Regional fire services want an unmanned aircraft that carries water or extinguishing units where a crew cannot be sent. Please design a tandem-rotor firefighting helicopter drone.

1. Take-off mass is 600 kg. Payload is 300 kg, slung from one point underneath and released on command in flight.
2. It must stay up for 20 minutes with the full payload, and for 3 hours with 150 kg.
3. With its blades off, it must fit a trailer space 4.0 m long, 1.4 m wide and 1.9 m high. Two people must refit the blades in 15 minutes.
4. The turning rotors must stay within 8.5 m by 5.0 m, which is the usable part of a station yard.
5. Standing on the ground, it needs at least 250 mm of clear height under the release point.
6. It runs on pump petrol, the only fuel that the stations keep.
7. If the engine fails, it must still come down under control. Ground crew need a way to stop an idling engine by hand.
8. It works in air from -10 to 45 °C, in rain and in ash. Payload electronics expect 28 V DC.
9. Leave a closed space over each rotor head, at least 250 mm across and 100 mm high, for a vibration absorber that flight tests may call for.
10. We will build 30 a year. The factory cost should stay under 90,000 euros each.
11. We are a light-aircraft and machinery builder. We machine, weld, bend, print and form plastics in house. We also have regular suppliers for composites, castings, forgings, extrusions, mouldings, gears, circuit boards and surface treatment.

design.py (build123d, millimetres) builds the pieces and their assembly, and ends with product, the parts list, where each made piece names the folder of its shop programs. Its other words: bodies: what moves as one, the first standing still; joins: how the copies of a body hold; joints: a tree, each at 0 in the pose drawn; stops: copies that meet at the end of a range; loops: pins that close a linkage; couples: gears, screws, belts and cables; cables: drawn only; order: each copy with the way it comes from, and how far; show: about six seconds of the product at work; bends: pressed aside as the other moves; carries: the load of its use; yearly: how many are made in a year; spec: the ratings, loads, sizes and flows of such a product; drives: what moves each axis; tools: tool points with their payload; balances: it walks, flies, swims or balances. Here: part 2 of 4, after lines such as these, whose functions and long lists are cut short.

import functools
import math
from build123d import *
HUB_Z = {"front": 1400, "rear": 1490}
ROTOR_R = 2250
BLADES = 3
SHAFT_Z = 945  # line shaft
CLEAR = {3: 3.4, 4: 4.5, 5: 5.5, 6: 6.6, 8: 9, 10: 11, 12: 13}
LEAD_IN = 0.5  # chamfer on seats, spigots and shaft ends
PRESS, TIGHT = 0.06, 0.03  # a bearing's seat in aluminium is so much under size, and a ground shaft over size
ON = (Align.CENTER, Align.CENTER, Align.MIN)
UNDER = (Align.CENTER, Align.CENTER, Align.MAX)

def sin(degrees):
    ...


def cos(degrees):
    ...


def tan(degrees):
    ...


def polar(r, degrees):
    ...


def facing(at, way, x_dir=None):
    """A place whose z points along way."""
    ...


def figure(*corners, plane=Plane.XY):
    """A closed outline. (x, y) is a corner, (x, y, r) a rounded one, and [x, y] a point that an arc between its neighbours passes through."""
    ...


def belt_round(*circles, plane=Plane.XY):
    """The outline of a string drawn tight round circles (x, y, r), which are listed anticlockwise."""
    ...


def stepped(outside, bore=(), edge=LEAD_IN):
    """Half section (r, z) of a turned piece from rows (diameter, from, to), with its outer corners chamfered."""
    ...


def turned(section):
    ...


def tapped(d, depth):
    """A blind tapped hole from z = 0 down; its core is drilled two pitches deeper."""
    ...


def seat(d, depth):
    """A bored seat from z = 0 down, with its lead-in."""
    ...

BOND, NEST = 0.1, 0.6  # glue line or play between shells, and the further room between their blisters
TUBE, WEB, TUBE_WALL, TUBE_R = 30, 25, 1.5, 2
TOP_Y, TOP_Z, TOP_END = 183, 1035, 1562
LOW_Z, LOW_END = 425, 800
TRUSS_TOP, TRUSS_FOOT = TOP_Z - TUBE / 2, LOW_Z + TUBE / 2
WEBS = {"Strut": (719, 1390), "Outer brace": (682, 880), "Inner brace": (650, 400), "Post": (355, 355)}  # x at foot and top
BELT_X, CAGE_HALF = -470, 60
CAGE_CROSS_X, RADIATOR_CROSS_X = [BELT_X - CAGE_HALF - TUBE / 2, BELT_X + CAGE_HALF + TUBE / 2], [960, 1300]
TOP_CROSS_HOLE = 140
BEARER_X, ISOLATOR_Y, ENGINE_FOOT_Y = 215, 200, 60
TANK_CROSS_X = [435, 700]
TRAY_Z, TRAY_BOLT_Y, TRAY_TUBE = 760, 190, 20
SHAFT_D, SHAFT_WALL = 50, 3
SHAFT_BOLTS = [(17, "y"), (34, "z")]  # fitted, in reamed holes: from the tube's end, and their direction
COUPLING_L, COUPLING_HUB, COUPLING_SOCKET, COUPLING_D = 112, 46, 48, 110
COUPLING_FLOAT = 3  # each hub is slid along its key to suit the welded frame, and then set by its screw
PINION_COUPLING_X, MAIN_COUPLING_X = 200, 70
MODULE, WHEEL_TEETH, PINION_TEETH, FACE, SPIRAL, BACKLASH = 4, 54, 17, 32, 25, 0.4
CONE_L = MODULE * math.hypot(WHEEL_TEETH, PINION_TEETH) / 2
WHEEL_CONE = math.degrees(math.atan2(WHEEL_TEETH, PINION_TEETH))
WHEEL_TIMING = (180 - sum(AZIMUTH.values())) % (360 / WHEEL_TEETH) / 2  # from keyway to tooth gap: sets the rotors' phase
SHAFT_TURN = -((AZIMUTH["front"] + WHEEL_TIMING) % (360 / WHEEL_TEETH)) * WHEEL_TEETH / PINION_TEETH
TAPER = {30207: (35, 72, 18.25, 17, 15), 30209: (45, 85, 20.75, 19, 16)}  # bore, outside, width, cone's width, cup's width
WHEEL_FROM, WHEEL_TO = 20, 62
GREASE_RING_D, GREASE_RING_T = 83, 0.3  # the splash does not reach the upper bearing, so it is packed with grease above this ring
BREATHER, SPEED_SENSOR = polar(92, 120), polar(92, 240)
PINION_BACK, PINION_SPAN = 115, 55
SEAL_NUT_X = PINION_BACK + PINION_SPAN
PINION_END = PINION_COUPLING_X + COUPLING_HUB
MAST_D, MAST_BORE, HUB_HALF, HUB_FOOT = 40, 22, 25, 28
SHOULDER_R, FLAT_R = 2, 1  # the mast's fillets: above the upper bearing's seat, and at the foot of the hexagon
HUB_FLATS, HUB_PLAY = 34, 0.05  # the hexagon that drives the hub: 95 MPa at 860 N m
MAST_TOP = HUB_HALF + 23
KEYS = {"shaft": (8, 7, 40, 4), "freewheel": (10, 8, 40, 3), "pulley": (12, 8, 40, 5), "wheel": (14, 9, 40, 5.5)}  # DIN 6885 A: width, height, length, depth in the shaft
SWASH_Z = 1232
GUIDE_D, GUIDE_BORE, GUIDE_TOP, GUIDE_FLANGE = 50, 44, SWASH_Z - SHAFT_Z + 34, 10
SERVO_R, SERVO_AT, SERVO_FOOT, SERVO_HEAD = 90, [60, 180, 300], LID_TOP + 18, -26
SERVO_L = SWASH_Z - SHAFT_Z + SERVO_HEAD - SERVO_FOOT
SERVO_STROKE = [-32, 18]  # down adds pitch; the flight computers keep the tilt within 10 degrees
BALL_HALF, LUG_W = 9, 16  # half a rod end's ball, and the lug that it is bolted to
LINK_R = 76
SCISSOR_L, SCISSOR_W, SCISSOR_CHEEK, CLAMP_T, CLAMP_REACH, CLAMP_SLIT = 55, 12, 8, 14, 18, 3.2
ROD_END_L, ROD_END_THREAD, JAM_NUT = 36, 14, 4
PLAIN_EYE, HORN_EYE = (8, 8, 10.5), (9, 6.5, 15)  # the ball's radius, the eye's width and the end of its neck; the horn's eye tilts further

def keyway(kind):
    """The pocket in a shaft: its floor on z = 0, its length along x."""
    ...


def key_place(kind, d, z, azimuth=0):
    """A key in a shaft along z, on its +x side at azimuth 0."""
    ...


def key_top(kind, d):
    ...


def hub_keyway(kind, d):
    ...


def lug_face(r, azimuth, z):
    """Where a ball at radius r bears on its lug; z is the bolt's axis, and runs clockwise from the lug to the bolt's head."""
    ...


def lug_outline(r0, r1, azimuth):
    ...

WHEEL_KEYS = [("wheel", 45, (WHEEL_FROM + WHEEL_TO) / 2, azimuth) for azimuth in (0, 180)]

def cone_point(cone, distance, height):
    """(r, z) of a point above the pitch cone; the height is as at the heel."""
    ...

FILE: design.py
def bevel_teeth(count, cone, hand, first):
    """Spiral teeth, each lofted through its involute outline on the back cone."""
    pitch_r = MODULE * count / 2 / cos(cone)
    base_r = pitch_r * cos(20)
    involute = lambda r: math.sqrt(r * r / base_r ** 2 - 1) - math.acos(base_r / r)
    half = lambda r: (math.pi * MODULE / 4 - BACKLASH / 2) / pitch_r + involute(pitch_r) - involute(r)
    flank = [(r * math.sin(half(r)), r * math.cos(half(r)) - pitch_r) for r in (max(base_r, pitch_r - 1.1 * MODULE), pitch_r, pitch_r + 0.95 * MODULE)]
    sections = []
    for distance in (CONE_L - FACE + 0.5, CONE_L - FACE / 2, CONE_L - 0.5):
        low, middle, tip = ((x * distance / CONE_L, h * distance / CONE_L) for x, h in flank)
        root = (low[0], -1.7 * MODULE * distance / CONE_L)
        other = lambda p: (-p[0], p[1])
        twist = math.degrees(tan(SPIRAL) * math.log(distance / (CONE_L - FACE / 2)) / sin(cone))
        along = Vector(sin(cone), 0, cos(cone))
        sections.append(Rot(0, 0, hand * twist) * figure(root, low, list(middle), tip, other(tip), list(other(middle)), other(low), other(root), plane=Plane(origin=along * distance, x_dir=(0, -1, 0), z_dir=along)))
    with BuildPart() as tooth:
        loft(sections)
    return [Rot(0, 0, first + 360 * k / count) * tooth.part for k in range(count)]


def make_bevel_wheel():
    # The lapped flanks are drawn as lofts
    toe, heel = (cone_point(WHEEL_CONE, d, -1.25 * MODULE) for d in (CONE_L - FACE, CONE_L))
    with BuildPart() as wheel:
        add(turned([(22.5, WHEEL_FROM + 1), (23.5, WHEEL_FROM), (33, WHEEL_FROM), (36, 40), (toe[0] - 6, 40), toe, heel, cone_point(WHEEL_CONE, CONE_L, -15), (36, 49), (33, WHEEL_TO), (22.5, WHEEL_TO)]))
        add(bevel_teeth(WHEEL_TEETH, WHEEL_CONE, 1, WHEEL_TIMING + 180 / WHEEL_TEETH))
        with PolarLocations(0, len(WHEEL_KEYS)):
            add(hub_keyway("wheel", 45), mode=Mode.SUBTRACT)
        with Locations((0, 0, 45)):
            with PolarLocations(math.hypot(*SPEED_SENSOR), 6):
                Cylinder(5, 10, align=ON, mode=Mode.SUBTRACT)  # the speed sensor's targets
    return wheel.part


PINION_KEY = ("shaft", 30, PINION_END - 23)


def make_bevel_pinion():
    toe, heel = (cone_point(90 - WHEEL_CONE, d, -1.25 * MODULE) for d in (CONE_L - FACE, CONE_L))
    with BuildPart() as pinion:
        add(turned([(0, toe[1]), toe, heel, (23, heel[1] + 2), (23, PINION_BACK), (17.5, PINION_BACK), (17.5, SEAL_NUT_X + 17), (15, SEAL_NUT_X + 19), (15, PINION_END - 1), (14, PINION_END), (0, PINION_END)]))
        add(bevel_teeth(PINION_TEETH, 90 - WHEEL_CONE, -1, 0))
        add(key_place(*PINION_KEY) * keyway("shaft"), mode=Mode.SUBTRACT)
    return pinion.part


SWASH_BEARING = (85, 110, 13)  # 6817
ARM_FROM, ARM_TO = SERVO_HEAD - 9, SERVO_HEAD + 9
FIXED_ARMS = [0, *SERVO_AT]
TURNING_LUGS = [0, 60, 120, 240]  # the second takes the scissor


def fixed_ring_section(reach):
    return stepped([(2 * reach, ARM_FROM, ARM_TO), (92, ARM_TO, -6.5), (85, -6.5, 6.5), (81.5, 6.5, 9.65), (85, 9.65, 14)], [(75, ARM_FROM, -22), (69, -22, -10), (75 - PRESS, -10, 10), (77.4, 10, 12.15), (75 - PRESS, 12.15, 14)])


def turning_ring_section(reach):
    return stepped([(124, -14, -9), (2 * reach, -9, 9), (124, 9, 10)], [(110, -14, -9.15), (113, -9.15, -6.5), (110, -6.5, 6.5), (103, 6.5, 10)], 0.3)


def star(hub_r, ball_r, azimuths):
    """A ring's plan with its lugs."""
    with BuildSketch() as plan:
        Circle(hub_r)
        for a in azimuths:
            add(lug_outline(20, ball_r + 10, a))
        fillet([v for v in vertices() if abs(math.hypot(v.X, v.Y) - hub_r) < 0.01 and min(abs(math.sin(math.atan2(v.Y, v.X) - math.radians(a)) * hub_r - y) for a in azimuths for y in (BALL_HALF, BALL_HALF + LUG_W)) < 0.01], 5.5)
    return plan.sketch


def swash_ring(section, hub_r, ball_r, azimuths, z):
    with BuildPart() as ring:
        add(turned(section(ball_r + 20)))
        extrude(star(hub_r, ball_r, azimuths), 50, both=True, mode=Mode.INTERSECT)
        with Locations(*[lug_face(ball_r, a, z) for a in azimuths]):
            Cylinder(4, LUG_W, align=UNDER, mode=Mode.SUBTRACT)
    return ring.part


def make_fixed_ring():
    return swash_ring(fixed_ring_section, 48, SERVO_R, FIXED_ARMS, SERVO_HEAD)


def make_turning_ring():
    return swash_ring(turning_ring_section, 63, LINK_R, TURNING_LUGS, 0)


def make_scissor_clamp(d):
    """A slit collar with the scissor's hinge lug on +x."""
    with BuildPart() as clamp:
        with BuildSketch(Plane.XY.offset(-CLAMP_T / 2)):
            Circle(d / 2 + 6)
            with Locations((d / 2 + CLAMP_REACH - 8, 0)):
                Rectangle(30, SCISSOR_W)
            with Locations((-d / 2 - 4, 0)):
                Rectangle(24, 22)
            fillet([v for v in vertices() if abs(math.hypot(v.X, v.Y) - d / 2 - 6) < 0.01 and abs(v.Y) > 1], 3.2)
            Circle(d / 2, mode=Mode.SUBTRACT)
            Rectangle(d + 40, CLAMP_SLIT, align=(Align.MAX, Align.CENTER), mode=Mode.SUBTRACT)
        extrude(amount=CLAMP_T)
        with Locations(facing((d / 2 + CLAMP_REACH, 0, 0), (0, 1, 0))):
            Cylinder(3, 30, mode=Mode.SUBTRACT)
        with Locations(facing((-d / 2 - 10, 0, 0), (0, 1, 0))):
            Cylinder(CLEAR[5] / 2, 20, align=ON, mode=Mode.SUBTRACT)
            Cylinder(2.5, 20, align=UNDER, mode=Mode.SUBTRACT)
    return clamp.part


def make_scissor_fork():
    """Its pins run along z."""
    gap = SCISSOR_W + 0.2
    with BuildPart() as fork:
        extrude(belt_round((0, 0, 7), (SCISSOR_L, 0, 7)), gap / 2 + SCISSOR_CHEEK, both=True)
        with BuildSketch(Plane.XZ):
            with Locations((0, 0), (SCISSOR_L, 0)):
                RectangleRounded(42, gap, 3.2)
        extrude(amount=10, both=True, mode=Mode.SUBTRACT)
        with Locations((0, 0), (SCISSOR_L, 0)):
            Cylinder(3, 20, align=ON, mode=Mode.SUBTRACT)
            Cylinder(2.5, 20, align=UNDER, mode=Mode.SUBTRACT)
    return fork.part


SCISSOR_ARM = stepped([(8, ROD_END_L - 12, ROD_END_L - 2), (6.2, ROD_END_L - 2, ROD_END_L), (15, ROD_END_L, SCISSOR_L + 7)])


def make_scissor_arm():
    """Along z from the centre of its rod end; the elbow's pin runs along y."""
    with BuildPart() as arm:
        add(turned(SCISSOR_ARM))
        Box(30, SCISSOR_W, 80, align=ON, mode=Mode.INTERSECT)
        with Locations(facing((0, 0, SCISSOR_L), (0, 1, 0))):
            Cylinder(3, 30, mode=Mode.SUBTRACT)
    return arm.part


# ---------------------------------------------------------------- belt stage
BELT_PITCH, PULLEY_TEETH, BELT_TEETH, BELT_W = 14, 60, 100, 37
CENTRES = (BELT_TEETH - PULLEY_TEETH) * BELT_PITCH / 2
ENGINE_Z = SHAFT_Z - CENTRES
PULLEY_R = PULLEY_TEETH * BELT_PITCH / 2 / math.pi - 1.4
GROOVE_R, GROOVE_DEPTH, PULLEY_W = 4.3, 6.2, 40
PULLEY_SEAT, PULLEY_HUB = 40, 44  # on both shafts: diameter and length
FREEWHEEL_D, FREEWHEEL_CLIP = 80, (83.5, 2.65)  # two CSK40PP side by side, between circlips in grooves to DIN 472
PULLEY_HOLES, PULLEY_HOLE_R, PULLEY_HOLE_D = 6, 86, 48
BELT_BACK = PULLEY_R + 4.2
IDLER_D, IDLER_TRAVEL = 80, 20  # on the slack run; its slots take up 2.9 of belt
IDLER_Y = BELT_BACK + IDLER_D / 2
CAGE_T, CAGE_BOSS = 12, 20
SHAFT_BEARING = (35, 72, 17)  # 6207
SHAFT_BEARING_TIGHT, SHAFT_BEARING_SEAT = 0.018, SHAFT_BEARING[1] - 0.045  # m5 and N7: both rings are tight, so the bearings have clearance C4
SHAFT_END = MAIN_COUPLING_X + COUPLING_HUB
SHOULDER = CAGE_HALF - CAGE_BOSS
PULLEY_WEB = (52, 117, 4)  # its radii and half thickness
PULLEY_SPACER = stepped([(PULLEY_SEAT + 4.5, PULLEY_HUB / 2, SHOULDER - 0.05)], [(PULLEY_SEAT + 0.1, PULLEY_HUB / 2, SHOULDER - 0.05)], 0.3)
CAGE_SPACER = stepped([(20, 0, 2 * (CAGE_HALF - CAGE_T))])


def pulley_groove():
    """One groove, on +x."""
    return belt_round((PULLEY_R - GROOVE_DEPTH + GROOVE_R, 0, GROOVE_R), (PULLEY_R + 1, 0, GROOVE_R + 0.5))


def pulley_section(which):
    """The lips beside the teeth take the balancing cuts."""
    half, flange, face, lip_d = PULLEY_HUB / 2, 0.5 - PULLEY_W / 2, PULLEY_W / 2, 2 * PULLEY_WEB[1] + 10
    rim = [(2 * PULLEY_R + 10, -half, flange), (2 * PULLEY_R, flange, face)]
    if which == "lower":
        return stepped([*rim, (lip_d, face, half)], [(PULLEY_SEAT, -half, half)])
    bore, groove, end = FREEWHEEL_D - PRESS, half + FREEWHEEL_CLIP[1], half + 6
    return stepped([(lip_d, -end, -half), *rim, (lip_d, face, end)], [(bore, -end, -groove), (FREEWHEEL_CLIP[0], -groove, -half), (bore, -half, half), (FREEWHEEL_CLIP[0], half, groove), (bore, groove, end)])


PULLEY_KEYWAYS = {"upper": ("freewheel", FREEWHEEL_D), "lower": ("pulley", PULLEY_SEAT)}


def make_pulley(which):
    """One flange; the two pulleys face opposite ways and guide the belt between them."""
    with BuildPart() as pulley:
        add(turned(pulley_section(which)))
        add(hub_keyway(*PULLEY_KEYWAYS[which]), mode=Mode.SUBTRACT)
        for way in (1, -1):
            with BuildSketch(Plane.XY.offset(way * PULLEY_WEB[2])):
                Circle(PULLEY_WEB[1])
                Circle(PULLEY_WEB[0], mode=Mode.SUBTRACT)
            extrude(amount=way * PULLEY_W, mode=Mode.SUBTRACT)
        with BuildSketch(Plane.XY.offset(0.5 - PULLEY_W / 2)):
            with PolarLocations(0, PULLEY_TEETH):
                add(pulley_groove())
        extrude(amount=PULLEY_W, mode=Mode.SUBTRACT)
        with PolarLocations(PULLEY_HOLE_R, PULLEY_HOLES):
            Cylinder(PULLEY_HOLE_D / 2, 20, mode=Mode.SUBTRACT)
    return pulley.part


def make_belt():
    """The upper pulley turns about z, the lower at x = CENTRES."""
    r, step = PULLEY_R + 0.1, 360 / PULLEY_TEETH
    phase = SHAFT_TURN % step / step
    half = [Rot(0, 0, 90 + (k + phase) * step) * Pos(r, 0) for k in range(PULLEY_TEETH // 2)]
    half += [Pos((k + phase) * BELT_PITCH, -r) * Rot(0, 0, -90) for k in range(round(CENTRES / BELT_PITCH))]
    spots = [end * tooth for end in (Location(), Pos(CENTRES, 0) * Rot(0, 0, 180)) for tooth in half]
    with BuildPart() as belt:
        with BuildSketch():
            add(belt_round((0, 0, BELT_BACK), (CENTRES, 0, BELT_BACK)))
            add(belt_round((0, 0, r), (CENTRES, 0, r)), mode=Mode.SUBTRACT)
            with Locations(*spots):
                with Locations((-1.6, 0)):
                    Circle(GROOVE_R - 0.4)
        extrude(amount=BELT_W / 2, both=True)
    return belt.part


def cage_bolts():
    return [(s * y, z) for y, z in ((TOP_CROSS_HOLE, TOP_Z - SHAFT_Z), (IDLER_Y, -CENTRES / 2)) for s in (-1, 1)]


def make_cage_plate():
    """Its outer face lies on z = 0, the upper shaft on its origin."""
    top, middle, edge = TOP_Z - SHAFT_Z, -CENTRES / 2, TOP_CROSS_HOLE + 15
    half = [(22, -CENTRES - 48, 40), (IDLER_Y + 22, middle, 20), (edge + 3, -60, 60), (edge, top + 15, 15)]
    with BuildPart() as plate:
        with BuildSketch():
            add(figure(*half, *[(-x, y, r) for x, y, r in reversed(half)]))
            for s in (-1, 1):
                add(figure((s * 56, -8, 10), (s * 146, -128, 10), (s * 128, 66, 10)), mode=Mode.SUBTRACT)
                add(figure((s * 22, -48, 10), (s * 22, -236, 10), (s * 36, -236, 10), (s * 136, -148, 10), (s * 48, -36, 10)), mode=Mode.SUBTRACT)
            add(figure((-104, 86, 9), (-36, 50, 20), (36, 50, 20), (104, 86, 9)), mode=Mode.SUBTRACT)
            with Locations(*cage_bolts()[:2]):
                Circle(CLEAR[8] / 2, mode=Mode.SUBTRACT)
            with Locations(*[(s * (IDLER_Y - IDLER_TRAVEL / 2), middle) for s in (-1, 1)]):
                SlotCenterToCenter(IDLER_TRAVEL, CLEAR[8], mode=Mode.SUBTRACT)
        extrude(amount=CAGE_T)
        with Locations((0, 0), (0, -CENTRES)):
            Cylinder(44, CAGE_BOSS, align=ON)
            Cylinder(32, CAGE_BOSS, align=ON, mode=Mode.SUBTRACT)
            with Locations((0, 0, CAGE_BOSS)):
                add(seat(SHAFT_BEARING_SEAT, SHAFT_BEARING[2]), mode=Mode.SUBTRACT)
    return plate.part


def make_cage_spacer():
    with BuildPart() as spacer:
        add(turned(CAGE_SPACER))
        with Locations(facing((0, 0, 0), (0, 0, -1)), Pos(0, 0, 2 * (CAGE_HALF - CAGE_T))):
            add(tapped(8, 22), mode=Mode.SUBTRACT)
    return spacer.part


def make_pulley_spacer():
    return turned(PULLEY_SPACER)


def pulley_shaft_seats(stock=0):
    bearing = SHAFT_BEARING[0] + SHAFT_BEARING_TIGHT + 2 * stock
    return [(bearing, -CAGE_HALF, -SHOULDER), (PULLEY_SEAT + TIGHT + 2 * stock, -PULLEY_HUB / 2, SHOULDER), (bearing, SHOULDER, CAGE_HALF)]


def pulley_shaft_section(ends, stock=0):
    """ends: 2 for the main shaft, 1 for the clutch shaft."""
    start, (bearing, *seats) = [(30, -SHAFT_END, -CAGE_HALF)] * (ends == 2), pulley_shaft_seats(stock)
    return stepped([*start, bearing, (44, -SHOULDER, -PULLEY_HUB / 2), *seats, (30, CAGE_HALF, SHAFT_END)])


def pulley_shaft_keys(ends):
    """The main shaft has a key for each rotor; the clutch drives both, through two opposite keys."""
    z = SHAFT_END - 23
    return [("pulley", PULLEY_SEAT, 0, 0), ("shaft", 30, z, 0), ("shaft", 30, -z, 0) if ends == 2 else ("shaft", 30, z, 180)]


def make_pulley_shaft(ends):
    with BuildPart() as shaft:
        add(turned(pulley_shaft_section(ends)))
        for key in pulley_shaft_keys(ends):
            add(key_place(*key) * keyway(key[0]), mode=Mode.SUBTRACT)
    return shaft.part


# ---------------------------------------------------------------- rotor heads
# A head's origin is the hub's centre. Each blade's pieces lie along +x, with the leading edge toward +y;
# grip, cuffs and blade are turned over for the rear rotor.
FLAP_X, LAG_X, PIN_D = 80, 270, 20  # each blade pulls 25 kN at 719 rpm: 255 MPa in the pins
BUSH_D, FLAP_BUSH_L, LAG_BUSH_L = 23, 16.5, 40
BUSH_FLANGE_D, BUSH_FLANGE_T = 30, 1.5  # the flap bushes' flanges bear the blade's drag
FLAP_RANGE, PITCH_RANGE, LAG_RANGE = [-6, 12], [-10, 22], [-8, 8]
EYE, EYE_END, FORK_W, HUB_ARM_END = 34, 112, 60, 105
FORK_GAP = EYE + 2 * BUSH_FLANGE_T + 0.2
# A pad of 90 Shore under each spindle's toe holds the blade level at rest, and bulges into its pocket as the blade flaps down in flight
DROOP_PAD, DROOP_PAD_X, DROOP_POCKET = (15, 32, 10), 92, (21, 36, 6.5)
PAD_FLOOR = -EYE / 2 - DROOP_POCKET[2]
SPINDLE_D, GRIP_BORE, THRUST_X, THRUST_T, THRUST_SEAT = 25, 32, 168, 11, 42
NEEDLE_X, NEEDLE_L = [113, 147], 20
SPINDLE_NUT_D, GRIP_SEAL_W = 35, 4  # the seal runs on the nut, and keeps the thrust bearing's grease in
GRIP_X, GRIP_HALF, GRIP_GAP, GRIP_GAP_X = EYE_END + 0.3, 25, 44, 184
HORN = (FLAP_X, -98)  # the pitch link's ball lies on the flap axis
HORN_R, HORN_AZIMUTH, HORN_BAR = math.hypot(*HORN), math.degrees(math.atan2(HORN[1], HORN[0])), 20
HORN_THREAD = 20
DAMPER_BOLT, DAMPER_X, DAMPER_W = (200, 38), 191, 26
LAG_STOP_T, LAG_STOP_WEB = 3, 24  # a plate over and under the dampers, inside the grip's fork
DAMPER_H = GRIP_GAP - 2 * LAG_STOP_T
CUFF_X, CUFF_TINE_X, CUFF_END, CUFF_HALF = 240, 300, 478, 45
CUFF_BOLTS = [335, 375, 415, 455]
CUFF_T, CUFF_RIB = 5, 8
BLADE_X, TIP_L, CHORD, BLADE_T, LEADING_EDGE = 304, 24, 155, 18, 43
CAP_D, CAP_FOOT, CAP_JOINT, CAP_TOP, CAP_SHEET = 304, 62, 154, 192, 1.5
CAP_FLANGE_D, CAP_BOLT_R, DRUM_HOLE = 104, 44, 30.4


def make_hub():
    floor = -EYE / 2
    with BuildPart() as hub:
        with BuildSketch(Plane.XY.offset(-HUB_FOOT)):
            with PolarLocations(0, BLADES):
                Rectangle(HUB_ARM_END, FORK_W, align=(Align.MIN, Align.CENTER))
            fillet(vertices().sort_by_distance((0, 0, 0))[:BLADES], 24)
            fillet([v for v in vertices() if math.hypot(v.X, v.Y) > HUB_ARM_END], 3)
        extrude(amount=HUB_FOOT + HUB_HALF - 3)
        Cylinder(27, HUB_HALF, align=ON)
        with BuildSketch(Plane.XY.offset(floor)):  # the floor of each fork is the droop and flap stop
            with PolarLocations(FLAP_X + 10, BLADES):
                RectangleRounded(84, FORK_GAP, 8.5)
        extrude(amount=50, mode=Mode.SUBTRACT)
        with BuildSketch(Plane.XY.offset(floor)):
            with PolarLocations(DROOP_PAD_X, BLADES):
                RectangleRounded(*DROOP_POCKET[:2], 5.5)
        extrude(amount=-DROOP_POCKET[2], mode=Mode.SUBTRACT)
        with BuildSketch():
            RegularPolygon(HUB_FLATS / 2, 6, major_radius=False)
        extrude(amount=HUB_FOOT, both=True, mode=Mode.SUBTRACT)
        chamfer(hub.faces().sort_by(Axis.Z)[0].inner_wires()[0].edges(), FLAT_R)  # clears the mast's fillets
        with PolarLocations(FLAP_X, BLADES):
            Cylinder(PIN_D / 2, FORK_W, rotation=(90, 0, 0), mode=Mode.SUBTRACT)
    return hub.part


def make_droop_pad():
    with BuildPart() as pad:
        with BuildSketch():
            SlotOverall(DROOP_PAD[1], DROOP_PAD[0], rotation=90)
        extrude(amount=DROOP_PAD[2])
    return pad.part


SPINDLE_NUT_X = THRUST_X + THRUST_T
SPINDLE_END = SPINDLE_NUT_X + 19
EYE_HEEL = FLAP_X - 22


def spindle_section(stock=0):
    """stock: left on the shank for grinding."""
    return stepped([(50, EYE_HEEL, EYE_END), (SPINDLE_D - 0.01 + 2 * stock, EYE_END, SPINDLE_NUT_X), (17.6, SPINDLE_NUT_X, SPINDLE_NUT_X + 3), (20, SPINDLE_NUT_X + 3, SPINDLE_END)])


def make_spindle():
    """Along z; +x is down, and the flap pin runs along y. Its toe meets the hub's floor at full droop, and its heel at full flap."""
    half, (droop, lift) = EYE / 2, FLAP_RANGE
    ramp = lambda angle, z: (half / cos(angle) + (z - FLAP_X) * tan(angle), z)
    keel = FLAP_X - half / cos((lift - droop) / 2) * sin((lift + droop) / 2)
    toe = ramp(droop, EYE_END)
    with BuildPart() as spindle:
        add(turned(spindle_section()))
        extrude(figure(toe, (toe[0], SPINDLE_END), (-half, SPINDLE_END), (-half, EYE_HEEL, 12), (*ramp(lift, EYE_HEEL), 3), (*ramp(lift, keel), 40), plane=Plane.XZ), half, both=True, mode=Mode.INTERSECT)
        with Locations(facing((0, 0, FLAP_X), (0, 1, 0))):
            Cylinder(BUSH_D / 2, EYE, mode=Mode.SUBTRACT)
    return spindle.part


def horn_face():
    return lug_face(HORN_R, HORN_AZIMUTH, 0)


def make_grip():
    bolt_x, bolt_y = DAMPER_BOLT
    half_plan = [(GRIP_X, GRIP_HALF - 3), (GRIP_X + 12, GRIP_HALF, 20), (164, GRIP_HALF, 20), (bolt_x - 12, bolt_y + 14, 10), (CUFF_X - 6, bolt_y + 14, 14), (LAG_X + 24, 16, 14)]
    plan = figure(*[(p[0], -p[1], *p[2:]) for p in half_plan], *reversed(half_plan))
    on_horn = lambda r, along: tuple((Rot(0, 0, HORN_AZIMUTH) * Pos(HORN_R + r, BALL_HALF + along)).position)[:2]
    inner, outer = on_horn(-HORN_BAR / 2, 0), on_horn(HORN_BAR / 2, 0)
    root = 22  # the horn sweeps into the barrel's side
    horn = figure(inner, outer, (*on_horn(HORN_BAR / 2, 56), 40), (bolt_x, -bolt_y - 14), (bolt_x, 0), (GRIP_X, 0), (GRIP_X, -root), (GRIP_X, inner[1] - (GRIP_X - inner[0]) / tan(HORN_AZIMUTH), 12))
    with BuildPart() as grip:
        extrude(plan, FORK_W / 2, both=True)
        extrude(horn, HORN_BAR / 2, both=True)
        with BuildSketch(Plane.XZ):
            with Locations((GRIP_GAP_X, 0)):
                RectangleRounded(150, GRIP_GAP, 6.5, align=(Align.MIN, Align.CENTER))
        extrude(amount=80, both=True, mode=Mode.SUBTRACT)
        with Locations(facing((GRIP_X, 0, 0), (-1, 0, 0))):
            add(seat(GRIP_BORE - PRESS, 75), mode=Mode.SUBTRACT)
        with Locations(Plane.YZ.offset(THRUST_X)):
            Cylinder(THRUST_SEAT / 2, 20, align=ON, mode=Mode.SUBTRACT)
        with Locations(horn_face()):
            add(tapped(8, HORN_THREAD), mode=Mode.SUBTRACT)
        with Locations((LAG_X, 0)):
            Cylinder(PIN_D / 2, FORK_W, mode=Mode.SUBTRACT)
        with Locations((bolt_x, bolt_y), (bolt_x, -bolt_y)):
            Cylinder(CLEAR[6] / 2, FORK_W, mode=Mode.SUBTRACT)
    return grip.part


PIN_THREAD, HINGE_PIN_FLATS = 16, 24
PIN_SHANK_D, PIN_L = PIN_D - 0.04, FORK_W + 0.2  # the nut seats on the shank's end, and leaves the fork's cheeks free
PIN_THREAD_Z = (-FORK_W - 23, -PIN_L - 3.5)


def hinge_pin_section(stock=0):
    """stock: left on the shank for grinding."""
    return stepped([(PIN_THREAD, *PIN_THREAD_Z), (13, PIN_THREAD_Z[1], -PIN_L), (PIN_SHANK_D + 2 * stock, -PIN_L, 0), (28, 0, 7)])


def make_hinge_pin():
    """For flap and lag alike; drawing the lag pin frees the blade for transport."""
    with BuildPart() as pin:
        add(turned(hinge_pin_section()))
        Box(HINGE_PIN_FLATS, 30, 200, mode=Mode.INTERSECT)
    return pin.part


def make_cuff():
    """One half; the two meet on z = 0 and clamp the blade between their tines."""
    top = BLADE_T / 2
    with BuildPart() as cuff:
        extrude(figure((CUFF_X, -CUFF_HALF, 3), (CUFF_TINE_X, -CUFF_HALF), (CUFF_TINE_X, CUFF_HALF), (CUFF_X, CUFF_HALF, 3)), GRIP_GAP / 2 - 0.1)
        extrude(Pos(0, 0, top) * figure((CUFF_TINE_X, -CUFF_HALF), (CUFF_END, -CUFF_HALF, 32), (CUFF_END, CUFF_HALF, 32), (CUFF_TINE_X, CUFF_HALF)), CUFF_T)
        extrude(Pos(0, 0, top) * figure((CUFF_TINE_X, -CUFF_HALF), (CUFF_BOLTS[0], -20, 30), (CUFF_END - 8, -14, 12), (CUFF_END - 8, 14, 12), (CUFF_BOLTS[0], 20, 30), (CUFF_TINE_X, CUFF_HALF)), CUFF_RIB)
        with Locations((LAG_X, 0)):
            Cylinder(BUSH_D / 2, 60, mode=Mode.SUBTRACT)
        with Locations(*[(x, 0) for x in CUFF_BOLTS]):
            Cylinder(4, 60, mode=Mode.SUBTRACT)
    return cuff.part


def make_lag_stop():
    """The cuff's heel lands flat on one horn at full lead, and on the other at full lag."""
    (bolt_x, bolt_y), lag = DAMPER_BOLT, LAG_RANGE[1]
    inner, outer = bolt_y - DAMPER_W / 2, bolt_y + DAMPER_W / 2
    heel = lambda y: LAG_X - (LAG_X - CUFF_X) / cos(lag) - y * tan(lag)
    half = [(DAMPER_X, outer, 4), (heel(outer), outer, 4), (heel(inner), inner, 1), (DAMPER_X + LAG_STOP_WEB, inner, 8)]
    with BuildPart() as stop:
        extrude(figure(*[(x, -y, r) for x, y, r in half], *reversed(half)), LAG_STOP_T, dir=(0, 0, 1))
        with Locations((bolt_x, bolt_y), (bolt_x, -bolt_y)):
            Cylinder(CLEAR[6] / 2, LAG_STOP_T, align=ON, mode=Mode.SUBTRACT)
    return stop.part


def aerofoil_half(s, inset=0):
    """NACA 0012 at s from the leading edge, flattened over the spar for the cuff."""
    t = s / CHORD
    if FLAT_FROM <= s <= FLAT_TO:
        return BLADE_T / 2 - inset
    return min(0.6 * CHORD * (0.2969 * math.sqrt(t) - 0.126 * t - 0.3516 * t ** 2 + 0.2843 * t ** 3 - 0.1015 * t ** 4) + 0.75 * t, BLADE_T / 2) - inset


ROOT_BAR = ({"type": "rect", "w": 24, "h": 14, "r": 0.5}, 180)  # bonded into the spar, under the bolts
SPAR_WALL, TRAILING_WALL = 1.9, 1.2
SPAR_CELLS = [(19, 29, SPAR_WALL), (30.9, 55.1, SPAR_WALL)]  # from and to along the chord, and the skin over each
TRAILING_CELLS = [(65.2, 92, TRAILING_WALL), (93.2, 118, TRAILING_WALL), (119.2, 146, TRAILING_WALL)]
FLAT_FROM, CHANNEL_FROM, FLAT_TO = 30, 57, 64  # the spar ends in a channel, which takes the trailing edge's tongue


def aerofoil(plane, size=1):
    point = lambda s, side: ((LEADING_EDGE - s - 10) * (0.8 + 0.2 * size) + 10, side * aerofoil_half(s) * size)
    with BuildSketch(plane) as section:
        with BuildLine():
            Spline(*[point(s, -1) for s in (FLAT_FROM, 20, 11, 5, 1.5)], point(0, 1), *[point(s, 1) for s in (1.5, 5, 11, 20, FLAT_FROM)])
            for side in (1, -1):
                Line(point(FLAT_FROM, side), point(FLAT_TO, side))
                Spline(*[point(s, side) for s in (FLAT_TO, 85, 110, 135, CHORD)])
            Line(point(CHORD, 1), point(CHORD, -1))
        make_face()
    return section.sketch


def blade_cell(plane, start, end, skin):
    with BuildSketch(plane) as cell:
        with BuildLine():
            walls = [Spline(*[(LEADING_EDGE - s, side * aerofoil_half(s, skin)) for s in (start + (end - start) * k / 4 for k in range(5))]) for side in (1, -1)]
            for t in (0, 1):
                Line(walls[0] @ t, walls[1] @ t)
        make_face()
    return cell.sketch


def chord_band(start, end, half):
    return figure((LEADING_EDGE - start, half), (LEADING_EDGE - end, half), (LEADING_EDGE - end, -half), (LEADING_EDGE - start, -half))


def make_blade_spar():
    """Its solid nose brings the blade's centre of mass on to the pitch axis, at 28% of the chord, against flutter."""
    with BuildPart() as spar:
        with BuildSketch(Plane.YZ.offset(BLADE_X)):
            add(aerofoil(Plane.XY))
            add(chord_band(FLAT_TO, CHORD + 1, BLADE_T), mode=Mode.SUBTRACT)
            add(chord_band(CHANNEL_FROM, CHORD, BLADE_T / 2 - SPAR_WALL), mode=Mode.SUBTRACT)
            for cell in SPAR_CELLS:
                add(blade_cell(Plane.XY, *cell), mode=Mode.SUBTRACT)
        extrude(amount=ROTOR_R - TIP_L - BLADE_X)
        with Locations(*[(x, 0) for x in CUFF_BOLTS]):
            Cylinder(4, 60, mode=Mode.SUBTRACT)
    return spar.part


def make_trailing_edge():
    tongue = BLADE_T / 2 - SPAR_WALL - BOND
    with BuildPart() as edge:
        with BuildSketch(Plane.YZ.offset(BLADE_X)):
            add(aerofoil(Plane.XY))
            add(chord_band(-1, FLAT_TO, BLADE_T), mode=Mode.SUBTRACT)
            add(chord_band(CHANNEL_FROM + BOND, FLAT_TO, tongue))
            add(chord_band(CHANNEL_FROM + BOND + TRAILING_WALL, FLAT_TO, tongue - TRAILING_WALL), mode=Mode.SUBTRACT)
            for cell in TRAILING_CELLS:
                add(blade_cell(Plane.XY, *cell), mode=Mode.SUBTRACT)
        extrude(amount=ROTOR_R - TIP_L - BLADE_X)
    return edge.part


def make_root_bar():
    section, length = ROOT_BAR
    with BuildPart() as bar:
        with BuildSketch(Plane.YZ.offset(BLADE_X)):
            RectangleRounded(section["w"], section["h"], section["r"])
        extrude(amount=length)
        with Locations(*[(x, 0) for x in CUFF_BOLTS]):
            Cylinder(4, 60, mode=Mode.SUBTRACT)
    return bar.part


def make_blade_tip():
    with BuildPart() as tip:
        loft([aerofoil(Plane.YZ.offset(x), size) for x, size in ((0, 1), (TIP_L * 0.6, 0.85), (TIP_L, 0.4))])
        for start, end, skin in SPAR_CELLS:
            extrude(blade_cell(Plane.YZ, start + 0.2, end - 0.2, skin + 0.15), 30, dir=(-1, 0, 0))
    return tip.part


def link_length(end):
    return math.hypot(HUB_Z[end] - SWASH_Z, HORN_R - LINK_R)


def pitch_rod_section(end):
    """From the centre of its lower rod end."""
    a, b = ROD_END_L - 12, link_length(end) - ROD_END_L + 12
    return stepped([(8, a, a + 20), (6.2, a + 20, a + 22.5), (10, a + 22.5, b - 22.5), (6.2, b - 22.5, b - 20), (8, b - 20, b)])


FINE_PITCH, TOMMY_D = 1, 4


def make_pitch_rod(end):
    """Coarse thread below and fine above: one turn by the tommy hole moves the blade 0.15 degrees, for tracking."""
    with BuildPart() as rod:
        add(turned(pitch_rod_section(end)))
        with Locations(facing((0, 0, link_length(end) / 2), (0, 1, 0))):
            Cylinder(TOMMY_D / 2, 20, mode=Mode.SUBTRACT)
    return rod.part


MAST_NUT_L, POST_R = 9, 23
POST_FOOT = HUB_HALF + MAST_NUT_L
POST_LOCK = facing((POST_R, 0, POST_FOOT + 7), (1, 0, 0))
CAP_POST = [(15, POST_FOOT), (POST_R - LEAD_IN, POST_FOOT), (POST_R, POST_FOOT + LEAD_IN), (POST_R, 49), (CAP_FLANGE_D / 2, CAP_FOOT - 6), (CAP_FLANGE_D / 2, CAP_FOOT), (15, CAP_FOOT),
            (15, CAP_FOOT + 3.5), (14.5, CAP_FOOT + 4), (5, CAP_FOOT + 4), (5, MAST_TOP + 7), (15.5, MAST_TOP + 7), (15.5, MAST_TOP + 3), (15, MAST_TOP + 3)]
CAP_STEM = stepped([(10, CAP_FOOT - 12, CAP_FOOT + 1), (7.6, CAP_FOOT + 1, CAP_FOOT + 4), (16, CAP_FOOT + 4, CAP_TOP - CAP_SHEET)])


def make_cap_post():
    """Jams the mast nut, and is itself locked by a set screw."""
    with BuildPart() as post:
        add(turned(CAP_POST))
        with PolarLocations(CAP_BOLT_R, 3):
            Cylinder(3, 100, align=ON, mode=Mode.SUBTRACT)
        with Locations(POST_LOCK):
            Cylinder(3, 12, align=UNDER, mode=Mode.SUBTRACT)
    return post.part


def make_cap_stem():
    with BuildPart() as stem:
        add(turned(CAP_STEM))
        with Locations((0, 0, CAP_TOP - CAP_SHEET)):
            add(tapped(6, 14), mode=Mode.SUBTRACT)
    return stem.part


def drum_inside(inset):
    """(r, z) corners of the drum, from its floor on z = -CAP_SHEET; inset from its inside."""
    r, slope = CAP_D / 2 - CAP_SHEET - inset, 6
    start = CAP_FLANGE_D / 2 + 4 - inset * tan(slope / 2)
    return [(0, inset), (start, inset, 30 - inset), (r, inset + (r - start) * tan(slope), 13 - inset), (r, CAP_JOINT - CAP_FOOT + 4.5), (0, CAP_JOINT - CAP_FOOT + 4.5)]


def lid_inside(inset):
    """The lid lies upside down on its mandrel."""
    r = CAP_D / 2 + 0.3 - inset
    return [(0, inset), (r, inset, 26 - inset), (r, CAP_TOP - CAP_SHEET - CAP_JOINT), (0, CAP_TOP - CAP_SHEET - CAP_JOINT)]


def spun(inside, hole):
    with BuildPart() as shell:
        add(turned(inside(-CAP_SHEET)))
        add(turned(inside(0)), mode=Mode.SUBTRACT)
        Cylinder(hole / 2, 10, mode=Mode.SUBTRACT)
    return shell.part


def make_cap_drum():
    with BuildPart() as drum:
        add(spun(drum_inside, DRUM_HOLE))
        with PolarLocations(CAP_BOLT_R, 3):
            Cylinder(CLEAR[6] / 2, 10, mode=Mode.SUBTRACT)
    return drum.part


def make_cap_lid():
    return spun(lid_inside, CLEAR[6])


# ---------------------------------------------------------------- tank and avionics
TANK_X, TANK_FOOT_END, TANK_TOP_END, TANK_TOP = 380, 765, 940, 905
TANK_HALF, TANK_TOP_HALF, TANK_R, TANK_WALL = 292, 186, 35, 4
TANK_RIB_R, TANK_RIB_DEPTH, TANK_RIB_X, TANK_RIB_Z = 30, 7, [510, 630], [595, 750]
TANK_PORTS, TANK_PORT_D, STRAP_Y, STRAP_W = [(800, -62), (560, 62)], 40, 125, 30  # filler and pump
TRAY_X, TRAY_L, TRAY_HALF, TRAY_T = -940, 380, 218, 5

# What is screwed to the tray: centre and size
UNITS = {"Battery": ((-95, -92), (150, 180, 128)), "Flight computer": ((-60, 62), (120, 64, 45)), "Radio": ((105, -150), (100, 64, 32)), "Rangefinder": ((100, 52), (44, 44, 52))}
COMPUTER_PITCH, FOOT_T, FOOT_REACH = 80, 3, 9
STOP_AT, STOP_HOLE, STOP_DEPTH = (20, -80), 22.5, 48
BOARD_AT, BOARD_L, BOARD_W, BOARD_T, STANDOFF = (112, 52), 110, 220, 1.6, 10
BOARD_POSTS = [(0, -34), (0, 50)]  # under the fuses
BOARD_HOLES = [(s * (BOARD_L / 2 - 6), t * (BOARD_W / 2 - 6)) for s in (-1, 1) for t in (-1, 1)] + BOARD_POSTS
HOOD_H, HOOD_WALL, HOOD_GAP, HOOD_EAR = 50, 2, 10, 9
HOOD_NOTCH, HOOD_NOTCH_Z = (196, 22), 20
ENTRY_OUT, ENTRY_T = 13, 4  # the grommets' ported walls stand off the hood, clear of the plugs
ENTRY_PORT, ENTRY_MEMBRANE, ENTRY_PILOT = 10, 1, 3
SOCKET_PITCH, SOCKET_Z, SOCKET_PEG = 17, 5, 6.6  # Mini-Fit Jr. 5569
# The sockets along the board's front and rear edge, from left to right
SOCKETS = {-1: ["battery", "stop button", "radio", "computer 1", "front speed sensor", "front servo 3", "front servo 1", "front servo 2", "computer 2", "fan 2", "payload"],
           1: ["generator", "ignition", "fuel pump", "hook", "fan 1", "rear servo 1", "rear servo 2", "rear servo 3", "rear speed sensor", "lights", "rangefinder"]}


def tank_corners():
    return [(TANK_X, TRUSS_FOOT), (TANK_FOOT_END, TRUSS_FOOT), (TANK_TOP_END, TANK_TOP), (TANK_X, TANK_TOP)]


def tank_form(inset):
    rake, lean = (math.atan2(run, TANK_TOP - TRUSS_FOOT) for run in (TANK_TOP_END - TANK_FOOT_END, TANK_HALF - TANK_TOP_HALF))
    sections = []
    for z in (TRUSS_FOOT + inset, TANK_TOP - inset):
        back = TANK_FOOT_END + (z - TRUSS_FOOT) * math.tan(rake) - inset / math.cos(rake)
        half = TANK_HALF - (z - TRUSS_FOOT) * math.tan(lean) - inset / math.cos(lean)
        sections.append(figure((TANK_X + inset, -half), (back, -half), (back, half), (TANK_X + inset, half), plane=Plane.XY.offset(z)))
    with BuildPart() as form:
        loft(sections, ruled=True)
        fillet(form.edges(), TANK_R - inset)
        out, back = TANK_RIB_R - TANK_RIB_DEPTH, lambda z: TANK_FOOT_END + (z - TRUSS_FOOT) * math.tan(rake)
        ribs = [facing((x, 0, z), (0, 1, 0)) for x, z in [*((x, TRUSS_FOOT - out) for x in TANK_RIB_X), (TANK_RIB_X[1] + 40, TANK_TOP + out)]]
        ribs += [facing((x, 0, z), (0, 1, 0)) for z in TANK_RIB_Z for x in (TANK_X - out, back(z) + out / math.cos(rake))]
        ribs += [facing((x, s * (TANK_HALF + out / math.cos(lean)), TRUSS_FOOT), (0, -s * math.sin(lean), math.cos(lean))) for x in TANK_RIB_X for s in (-1, 1)]
        with Locations(*ribs):  # grooves that stiffen the flats
            Cylinder(TANK_RIB_R + inset, 1200, mode=Mode.SUBTRACT)
    return form.part


def make_tank():
    with BuildPart() as tank:
        add(tank_form(0))
        add(tank_form(TANK_WALL), mode=Mode.SUBTRACT)
        with Locations(*[(*port, TANK_TOP) for port in TANK_PORTS]):
            Cylinder(TANK_PORT_D / 2, 20, mode=Mode.SUBTRACT)
    return tank.part


def make_tank_strap():
    """Drawn tight round the tank and the two tubes under it."""
    rake = math.degrees(math.atan2(TANK_TOP_END - TANK_FOOT_END, TANK_TOP - TRUSS_FOOT))
    low = LOW_Z - TUBE / 2 + TUBE_R
    circles = [(TANK_X + TANK_R, TRUSS_FOOT + TANK_R, TANK_R), (TANK_CROSS_X[0] - TUBE / 2 + TUBE_R, low, TUBE_R), (TANK_CROSS_X[1] + TUBE / 2 - TUBE_R, low, TUBE_R),
               (TANK_FOOT_END - TANK_R * tan(45 - rake / 2), TRUSS_FOOT + TANK_R, TANK_R), (TANK_TOP_END - TANK_R * tan(45 + rake / 2), TANK_TOP - TANK_R, TANK_R), (TANK_X + TANK_R, TANK_TOP - TANK_R, TANK_R)]
    with BuildPart() as strap:
        with BuildSketch(Plane.XZ):
            add(belt_round(*[(x, z, r + 1.5) for x, z, r in circles]))
            add(belt_round(*circles), mode=Mode.SUBTRACT)
            with Locations((700, TANK_TOP + 1)):
                Rectangle(60, 9, align=(Align.CENTER, Align.MIN))  # buckle
        extrude(amount=STRAP_W / 2, both=True)
    return strap.part


def unit_screws(name):
    (length, width, _), reach = UNITS[name][1], FOOT_REACH
    return [(s * (length / 2 + reach), t * (width / 2 - 20)) for s in (-1, 1) for t in (-1, 1)] if name == "Battery" else [(s * (length / 2 + reach), 0) for s in (-1, 1)]


def unit_places():
    """Each unit's place on the tray; the rangefinder hangs under it."""
    (x, y), _ = UNITS["Flight computer"]
    return [("Battery", Pos(*UNITS["Battery"][0], TRAY_T)), ("Flight computer", Pos(x, y, TRAY_T)), ("Flight computer", Pos(x, y + COMPUTER_PITCH, TRAY_T)),
            ("Radio", Pos(*UNITS["Radio"][0], TRAY_T)), ("Rangefinder", Pos(*UNITS["Rangefinder"][0]) * Rot(0, 0, 90) * Rot(180, 0, 0))]


def tray_bearer_xs():
    share = (TRAY_Z - TRUSS_FOOT) / (TRUSS_TOP - TRUSS_FOOT)
    return [-(WEBS[name][0] + share * (WEBS[name][1] - WEBS[name][0])) for name in ("Strut", "Outer brace")]


def hood_screws():
    return [(0, s * (BOARD_W / 2 + HOOD_GAP + HOOD_WALL + HOOD_EAR)) for s in (-1, 1)]


def tray_threads():
    """x, y and size of each tapped hole."""
    holes = [(*tuple((at * Pos(*spot)).position)[:2], 5) for name, at in unit_places() for spot in unit_screws(name)]
    holes += [(x - TRAY_X, s * TRAY_BOLT_Y, 5) for x in tray_bearer_xs() for s in (-1, 1)]
    return holes + [(BOARD_AT[0] + x, BOARD_AT[1] + y, d) for spots, d in ((hood_screws(), 5), (BOARD_HOLES, 4)) for x, y in spots]


def make_tray():
    with BuildPart() as tray:
        with BuildSketch():
            RectangleRounded(TRAY_L, 2 * TRAY_HALF, 12)
            for x, y, d in [*tray_threads(), (*STOP_AT, STOP_HOLE)]:
                with Locations((x, y)):
                    Circle(d / 2, mode=Mode.SUBTRACT)
        extrude(amount=TRAY_T)
    return tray.part


def socket_y(k):
    return (k - 5) * SOCKET_PITCH


def make_power_board():
    with BuildPart() as board:
        with BuildSketch():
            Rectangle(BOARD_L, BOARD_W)
            with Locations(*BOARD_HOLES):
                Circle(4.3 / 2, mode=Mode.SUBTRACT)
            with Locations(*[(edge * (BOARD_L / 2 - SOCKET_PEG), socket_y(k)) for edge, names in SOCKETS.items() for k in range(1, len(names))]):
                Circle(1.5, mode=Mode.SUBTRACT)
        extrude(amount=BOARD_T)
    return board.part


def make_board_hood():
    """Its rim is bedded on the tray in a bead of silicone sealant."""
    length, width = BOARD_L + 2 * HOOD_GAP, BOARD_W + 2 * HOOD_GAP
    with BuildPart() as hood:
        with BuildSketch():
            RectangleRounded(length + 2 * HOOD_WALL, width + 2 * HOOD_WALL, 8)
        extrude(amount=HOOD_H)
        fillet(hood.edges().group_by(Axis.Z)[-1], 4)
        extrude(belt_round(*[(x, y, HOOD_EAR) for x, y in hood_screws()]), FOOT_T)
        with BuildSketch():
            RectangleRounded(length, width, 8 - HOOD_WALL)
            with Locations(*hood_screws()):
                Circle(CLEAR[5] / 2)
        extrude(amount=HOOD_H - HOOD_WALL, mode=Mode.SUBTRACT)
        with BuildSketch(Plane.YZ):  # cable ways in both long walls
            with Locations((0, HOOD_NOTCH_Z)):
                RectangleRounded(*HOOD_NOTCH, 6)
        extrude(amount=length, both=True, mode=Mode.SUBTRACT)
    return hood.part


# ---------------------------------------------------------------- bought units, drawn by their outsides
ENGINE_FACE, CLUTCH_L, ISOLATOR_H, ISOLATOR_THREAD = -335, 69, 45, 12
ENGINE_FOOT = TRUSS_FOOT + ISOLATOR_H + TUBE - ENGINE_Z
CRANK_Z, CLUTCH_BOLT_R = -40, 42
CYLINDERS = [(-112, -1), (18, -1), (-72, 1), (58, 1)]  # x and side
SILENCER_X, SILENCER_Z, SILENCER_L = -92, -172, 520
SHIELD_R, SHIELD_T, SHIELD_HALF, SHIELD_ARC = 58, 0.6, 275, (140, 240)  # keeps the exhaust's heat off the front isolators and the belly sides
SHIELD_END = [(0, 0, SHIELD_R), (110, 48, 30), (-20, 48, 30)]  # circles round the silencer's end and the elbows
# The radiator leans in the belly's open end; its fans draw from the deck's hatch, and blow down and aft, away from the fuel tank
RADIATOR_AT, RADIATOR_LEAN = Vector(1010, 0, 758), Rot(0, -42, 0)
CORE_L, CORE_W, CORE_T, CORE_END, SHROUD_H = 420, 390, 64, 30, 20
FAN_X, FAN_Y, FAN_D, FAN_H, FAN_MOTOR_D, FAN_MOTOR_H = 30, 97, 190, 45, 80, 62
HEADER_AT, HEADER_D, HEADER_H = Vector(1120, 90, 930), 80, 100  # the coolant's highest point, with its cap under the hatch
HOSE_Y, HOSE_Z, HANGER_L = 108, 975, 40
OUTLET = RADIATOR_AT + (RADIATOR_LEAN * Pos((CORE_L - CORE_END) / 2, -HOSE_Y, 0)).position + Vector(0, 0, 20)
HOOK_PIVOT, HOOK_SWING = (-28, -44), [0, 60]


def make_engine():
    """Flat four with its reducer at the front; the origin is on the output axis, amidships."""
    with BuildPart() as engine:
        with Locations((0, 0, -35)):
            Box(430, 170, 180)
        fillet(engine.edges(), 28)
        extrude(belt_round((0, -52, 66), (0, 0, 60), plane=Plane.YZ.offset(-305)), 110, dir=(1, 0, 0))
        with Locations(Plane.YZ.offset(205)):
            with Locations((0, CRANK_Z)):
                Cylinder(82, 52, align=ON)  # generator and ignition
            with Locations((-70, 70)):
                Cylinder(36, 170, align=UNDER)  # starter
        for x, side in CYLINDERS:
            with Locations(facing((x, 0, CRANK_Z), (0, side, 0), (1, 0, 0))):
                Cylinder(47, 210, align=ON)
                with Locations(*[(0, 0, 100 + 14 * k) for k in range(7)]):
                    Cylinder(60, 5, align=ON)
            for y, size, high in ((205, 120, 62), (267, 92, 20)):  # head and rocker cover
                with BuildSketch(Plane(origin=(x, side * y, CRANK_Z), x_dir=(1, 0, 0), z_dir=(0, side, 0))):
                    RectangleRounded(size, size, 16)
                extrude(amount=high)
            with Locations(facing((x, side * 232, 10), (0, -side * 172, 150))):
                Cylinder(19, 236, align=ON)  # inlet runner
        with Locations((-25, 0, 180)):
            Box(300, 160, 84)  # plenum
        with Locations((130, 0, 50)):
            Cylinder(30, 110, align=ON)  # turbocharger's pipe
        with Locations(*[(s * BEARER_X, t * ENGINE_FOOT_Y, ENGINE_FOOT) for s in (-1, 1) for t in (-1, 1)]):
            Cylinder(18, 70, align=ON)
            add(Rot(180, 0, 0) * tapped(10, 22), mode=Mode.SUBTRACT)
        with Locations(Plane.YZ.offset(-305)):
            Cylinder(25.05, 60, align=ON, mode=Mode.SUBTRACT)
    return engine.part


def make_engine_flange():
    with BuildPart() as flange:
        add(turned(stepped([(110, 0, 16), (58, 16, 29.9), (50, 29.9, 89.9)])))
        with PolarLocations(CLUTCH_BOLT_R, 4, 45):
            Cylinder(5, 16, align=ON, mode=Mode.SUBTRACT)
    return flange.part


def make_exhaust():
    with BuildPart() as exhaust:
        with Locations((SILENCER_X, 0, SILENCER_Z)):
            Cylinder(44, SILENCER_L, rotation=(90, 0, 0))
        fillet(exhaust.edges().filter_by(GeomType.CIRCLE), 10)
        for x, side in CYLINDERS:
            elbow = (x, side * 235, CRANK_Z - 84)
            with Locations(elbow):
                Cylinder(18, 24, align=ON)
                Sphere(19)
            way = Vector(SILENCER_X, side * 225, SILENCER_Z) - Vector(elbow)
            with Locations(facing(elbow, way)):
                Cylinder(17, way.length, align=ON)
        with Locations(facing((SILENCER_X, 130, SILENCER_Z), (0, sin(30), -cos(30)))):  # down and outward, away from tank and hook
            Cylinder(22, 100, align=ON)
            with Locations((0, 0, 60)):
                Cylinder(20, 40, align=ON, mode=Mode.SUBTRACT)
    return exhaust.part


def make_heat_shield():
    """A sheet round the silencer's front, and a plate on a boss at each of its ends."""
    first, last = SHIELD_ARC
    arc = lambda r: [polar(r, first), list(polar(r, (first + last) / 2)), polar(r, last)]
    with BuildPart() as shield:
        extrude(figure(*arc(SHIELD_R), *reversed(arc(SHIELD_R - SHIELD_T)), plane=Plane.XZ), SHIELD_HALF, dir=(0, -1, 0))
        extrude(belt_round(*SHIELD_END, plane=Plane.XZ.offset(SHIELD_HALF)), SHIELD_T, dir=(0, -1, 0))
        with Locations(Plane.XZ.offset(SHIELD_HALF)):
            Cylinder(8, SHIELD_HALF - SILENCER_L / 2, align=UNDER)
        mirror(about=Plane.XZ)
    return shield.part


def make_clutch():
    """From the engine's flange on z = 0 toward the pulley."""
    with BuildPart() as clutch:
        add(turned(stepped([(120, 0, 12), (190, 12, 56), (60, 56, CLUTCH_L)], edge=2)))
        with Locations((0, 0, CLUTCH_L)):
            add(seat(30.02, 52), mode=Mode.SUBTRACT)
            Box(2 * key_top("shaft", 30), KEYS["shaft"][0] + 0.04, 52, align=UNDER, mode=Mode.SUBTRACT)
        with PolarLocations(CLUTCH_BOLT_R, 4, 45):
            Cylinder(CLEAR[10] / 2, 16, align=ON, mode=Mode.SUBTRACT)
            with Locations((0, 0, 16)):
                Cylinder(9, 60, align=ON, mode=Mode.SUBTRACT)
    return clutch.part


def make_freewheel():
    """Keyed inside and outside."""
    width, _, _, depth = KEYS["freewheel"]
    with BuildPart() as freewheel:
        add(make_ring(PULLEY_SEAT, FREEWHEEL_D, PULLEY_HUB / 2))
        add(hub_keyway("pulley", PULLEY_SEAT), mode=Mode.SUBTRACT)
        with Locations((FREEWHEEL_D / 2 - depth, 0)):
            Box(10, width, 2 * PULLEY_HUB, align=(Align.MIN, Align.CENTER, Align.CENTER), mode=Mode.SUBTRACT)
    return freewheel.part


COUPLING_SET_Z, COUPLING_SET_L = 20, 8


def coupling_bolts():
    return [facing((0, 0, COUPLING_L - COUPLING_SOCKET + z), (along == "z", along == "y", 0)) for z, along in SHAFT_BOLTS]


def make_coupling():
    """A keyed hub from z = 0, a pack of discs, and a socket for the tube. It splits at the discs, so that the tube drops out."""
    pack = COUPLING_HUB + 4
    with BuildPart() as coupling:
        add(turned(stepped([(52, 0, pack - 10), (COUPLING_D, pack - 10, pack), (COUPLING_D - 8, pack, pack + 4), (COUPLING_D, pack + 4, pack + 14), (62, pack + 14, COUPLING_L)])))
        with BuildSketch(Plane.XY.offset(pack + 2)):
            with PolarLocations(44, 4, 45):
                RegularPolygon(7, 6)
        extrude(amount=18, both=True)
        with Locations(facing((0, 0, 0), (0, 0, -1), (1, 0, 0))):
            add(seat(30.02, COUPLING_HUB + COUPLING_FLOAT), mode=Mode.SUBTRACT)
        Box(key_top("shaft", 30), KEYS["shaft"][0] + 0.04, COUPLING_HUB + COUPLING_FLOAT, align=(Align.MIN, Align.CENTER, Align.MIN), mode=Mode.SUBTRACT)
        with Locations(facing((0, 0, COUPLING_SET_Z), (1, 0, 0))):
            Cylinder(4, 30, align=ON, mode=Mode.SUBTRACT)
        with Locations((0, 0, COUPLING_L)):
            add(seat(SHAFT_D + 0.1, COUPLING_SOCKET), mode=Mode.SUBTRACT)
        with Locations(*coupling_bolts()):
            Cylinder(5, 80, mode=Mode.SUBTRACT)
            with Locations((0, 0, 34), (0, 0, -34)):
                Cylinder(11, 8, mode=Mode.SUBTRACT)
    return coupling.part


def make_idler_axle():
    with BuildPart() as axle:
        add(turned(stepped([(26, 0, 25.9), (20, 25.9, 70.1), (26, 70.1, 2 * (CAGE_HALF - CAGE_T))])))
        with Locations(facing((0, 0, 0), (0, 0, -1)), Pos(0, 0, 2 * (CAGE_HALF - CAGE_T))):
            add(tapped(8, 22), mode=Mode.SUBTRACT)
    return axle.part


def make_ring(bore, outside, width):
    """Bushes, seals, needle cups, clips and ring nuts."""
    return turned(stepped([(outside, 0, width)], [(bore, 0, width)], 0.3))


def make_flap_bush():
    """Its flange stands on z = 0."""
    end = BUSH_FLANGE_T - FLAP_BUSH_L
    return turned(stepped([(BUSH_D, end, 0), (BUSH_FLANGE_D, 0, BUSH_FLANGE_T)], [(PIN_D + 0.02, end, BUSH_FLANGE_T)], 0.3))


def make_race(size, outer):
    """One ring of a sealed ball bearing; the inner one with its balls and seals."""
    bore, outside, width = size
    land, split_r = (outside - bore) / 10, outside / 2 - (outside - bore) / 10
    if outer:
        return turned([(split_r, 0), (outside / 2 - 0.4, 0), (outside / 2, 0.4), (outside / 2, width - 0.4), (outside / 2 - 0.4, width), (split_r, width), (split_r, width - 2), (split_r + 1, width / 2), (split_r, 2)])
    r = split_r - 0.05
    return turned([(bore / 2, 0.6), (bore / 2 + 0.6, 0), (bore / 2 + land, 0), (bore / 2 + land, 0.6), (r, 0.6), (r, 2), (r + 1, width / 2), (r, width - 2), (r, width - 0.6), (bore / 2 + land, width - 0.6), (bore / 2 + land, width), (bore / 2 + 0.6, width), (bore / 2, width - 0.6)])


def make_taper(number, cup):
    """The cup's back lies on z = 0; the cone is drawn with its rollers as one."""
    bore, outside, width, cone_w, cup_w = TAPER[number]
    race = lambda z: outside / 2 - 7 + z * tan(14)
    if cup:
        return turned([(race(0), 0), (outside / 2 - 1, 0), (outside / 2, 1), (outside / 2, cup_w), (race(cup_w), cup_w)])
    start = width - cone_w
    return turned([(bore / 2, start), (race(start) - 0.05, start), (race(cup_w) - 0.05, cup_w), (bore / 2 + 8, cup_w + 1), (bore / 2 + 8, width), (bore / 2 + 1, width), (bore / 2, width - 1)])


def make_grease_ring():
    """Its flange lies on z = 0, under the cone; its lip runs on the cup's face."""
    bore, _, width, _, cup_w = TAPER[30209]
    r, t, knee = GREASE_RING_D / 2, GREASE_RING_T, 34
    lip = t + width - cup_w - 0.05
    return turned([(bore / 2 + 0.05, 0), (knee, 0), (r, 2), (r, lip), (r - t, lip), (r - t, 2 + t), (knee, t), (bore / 2 + 0.05, t)])


def make_swash_ball(outer):
    with BuildPart() as bearing:
        if outer:
            Cylinder(37.5, 20)
            Sphere(33.03, mode=Mode.SUBTRACT)
        else:
            Sphere(33)
            Box(70, 70, 35, mode=Mode.INTERSECT)
            Cylinder(GUIDE_D / 2, 40, mode=Mode.SUBTRACT)
    return bearing.part


def eye(stem, size=PLAIN_EYE):
    """A rod end's eye about y, with its neck toward +z."""
    ball_r, width, neck_end = size
    neck_r = width / 2 - 0.1
    with BuildPart() as head:
        Cylinder(ball_r + 3, width, rotation=(90, 0, 0))
        add(turned([(0, ball_r), (neck_r, ball_r), (neck_r, neck_end), (6.2, neck_end + 5.5), (6.2, stem), (0, stem)]))
        Sphere(ball_r, mode=Mode.SUBTRACT)
    return head.part


def make_rod_end(size):
    with BuildPart() as body:
        add(eye(ROD_END_L - 5, size))
        with BuildSketch(Plane.XY.offset(ROD_END_L - 5)):
            RegularPolygon(7, 6, major_radius=False)
        extrude(amount=5)
        with Locations((0, 0, ROD_END_L)):
            Cylinder(4, ROD_END_THREAD + 2, align=UNDER, mode=Mode.SUBTRACT)
    return body.part


def make_rod_end_ball(size=PLAIN_EYE):
    """Its bore runs along z from the lug's face."""
    r, neck = size[0] - 0.03, 5
    z = math.sqrt(r * r - neck * neck)
    return turned([(4, 0), (neck, 0), (neck, BALL_HALF - z), [r, BALL_HALF], (neck, BALL_HALF + z), (neck, 2 * BALL_HALF), (4, 2 * BALL_HALF)])


SERVO_CASE, SERVO_BORE, SERVO_ROD, SERVO_PLUG = (20, 96), 75, 14, (46, 0, 40)


def make_servo():
    """From its lower eye up, with a motor on each side; the plug lies on +x."""
    with BuildPart() as case:
        add(eye(SERVO_CASE[0]))
        extrude(belt_round((26, 0, 16), (0, 0, 19), (-26, 0, 16), (0, 0, 19), plane=Plane.XY.offset(SERVO_CASE[0])), 70, dir=(0, 0, 1))
        with Locations((0, 0, SERVO_CASE[0])):
            Cylinder(15, SERVO_CASE[1] - SERVO_CASE[0], align=ON)
        with Locations(facing(SERVO_PLUG, (1, 0, 0))):
            Cylinder(7, 14, align=UNDER)
        with Locations((0, 0, SERVO_CASE[1])):
            Cylinder(SERVO_ROD / 2 + 0.03, SERVO_BORE, align=UNDER, mode=Mode.SUBTRACT)
    return case.part


def make_servo_rod():
    """From its eye toward the case."""
    with BuildPart() as rod:
        add(eye(24))
        with Locations((0, 0, 24)):
            Cylinder(SERVO_ROD / 2, SERVO_L - 24 - (SERVO_CASE[1] - SERVO_BORE - SERVO_STROKE[0]), align=ON)
    return rod.part


def make_damper():
    """As fitted: squeezed from 52 long by the cuff."""
    with BuildPart() as block:
        with BuildSketch():
            with Locations(((DAMPER_X + CUFF_X) / 2 - DAMPER_BOLT[0], 0)):
                RectangleRounded(CUFF_X - DAMPER_X, DAMPER_W, 4)
            Circle(CLEAR[6] / 2, mode=Mode.SUBTRACT)
        extrude(amount=DAMPER_H / 2, both=True)
    return block.part


def make_isolator():
    with BuildPart() as isolator:
        add(turned([(0, 0), (25, 0), (25, 4), [21, ISOLATOR_H / 2], (25, ISOLATOR_H - 4), (25, ISOLATOR_H), (0, ISOLATOR_H)]))
        with Locations(facing((0, 0, 0), (0, 0, -1)), Pos(0, 0, ISOLATOR_H)):
            Cylinder(5, ISOLATOR_THREAD, align=UNDER, mode=Mode.SUBTRACT)
    return isolator.part


def make_cooler():
    """The radiator's two-pass core under its shroud and fans; the core's upper face is z = 0."""
    length, fans = CORE_L - 2 * CORE_END, [(FAN_X, s * FAN_Y, SHROUD_H) for s in (-1, 1)]
    with BuildPart() as cooler:
        Box(CORE_L, CORE_W, CORE_T, align=UNDER)
        Box(length, CORE_W, SHROUD_H, align=ON)
        with Locations(*fans):
            Cylinder(FAN_D / 2, FAN_H, align=ON)
            with Locations((0, 0, FAN_H)):
                Cylinder(FAN_D / 2 - 4, SHROUD_H + FAN_H, align=UNDER, mode=Mode.SUBTRACT)
                with PolarLocations(0, 6, angular_range=180):
                    Box(FAN_D - 4, 3, 5, align=UNDER)  # guard
            Cylinder(FAN_MOTOR_D / 2, FAN_MOTOR_H, align=ON)
        Box(length - 4, CORE_W - 4, SHROUD_H - 2, align=ON, mode=Mode.SUBTRACT)
        with GridLocations(0, 14, 1, 27):
            Box(length - 8, 7, CORE_T, align=UNDER, mode=Mode.SUBTRACT)
    return cooler.part


def radiator_hangers():
    return [Vector(x, s * TOP_CROSS_HOLE, TRUSS_TOP) - RADIATOR_AT for s in (-1, 1) for x in RADIATOR_CROSS_X]
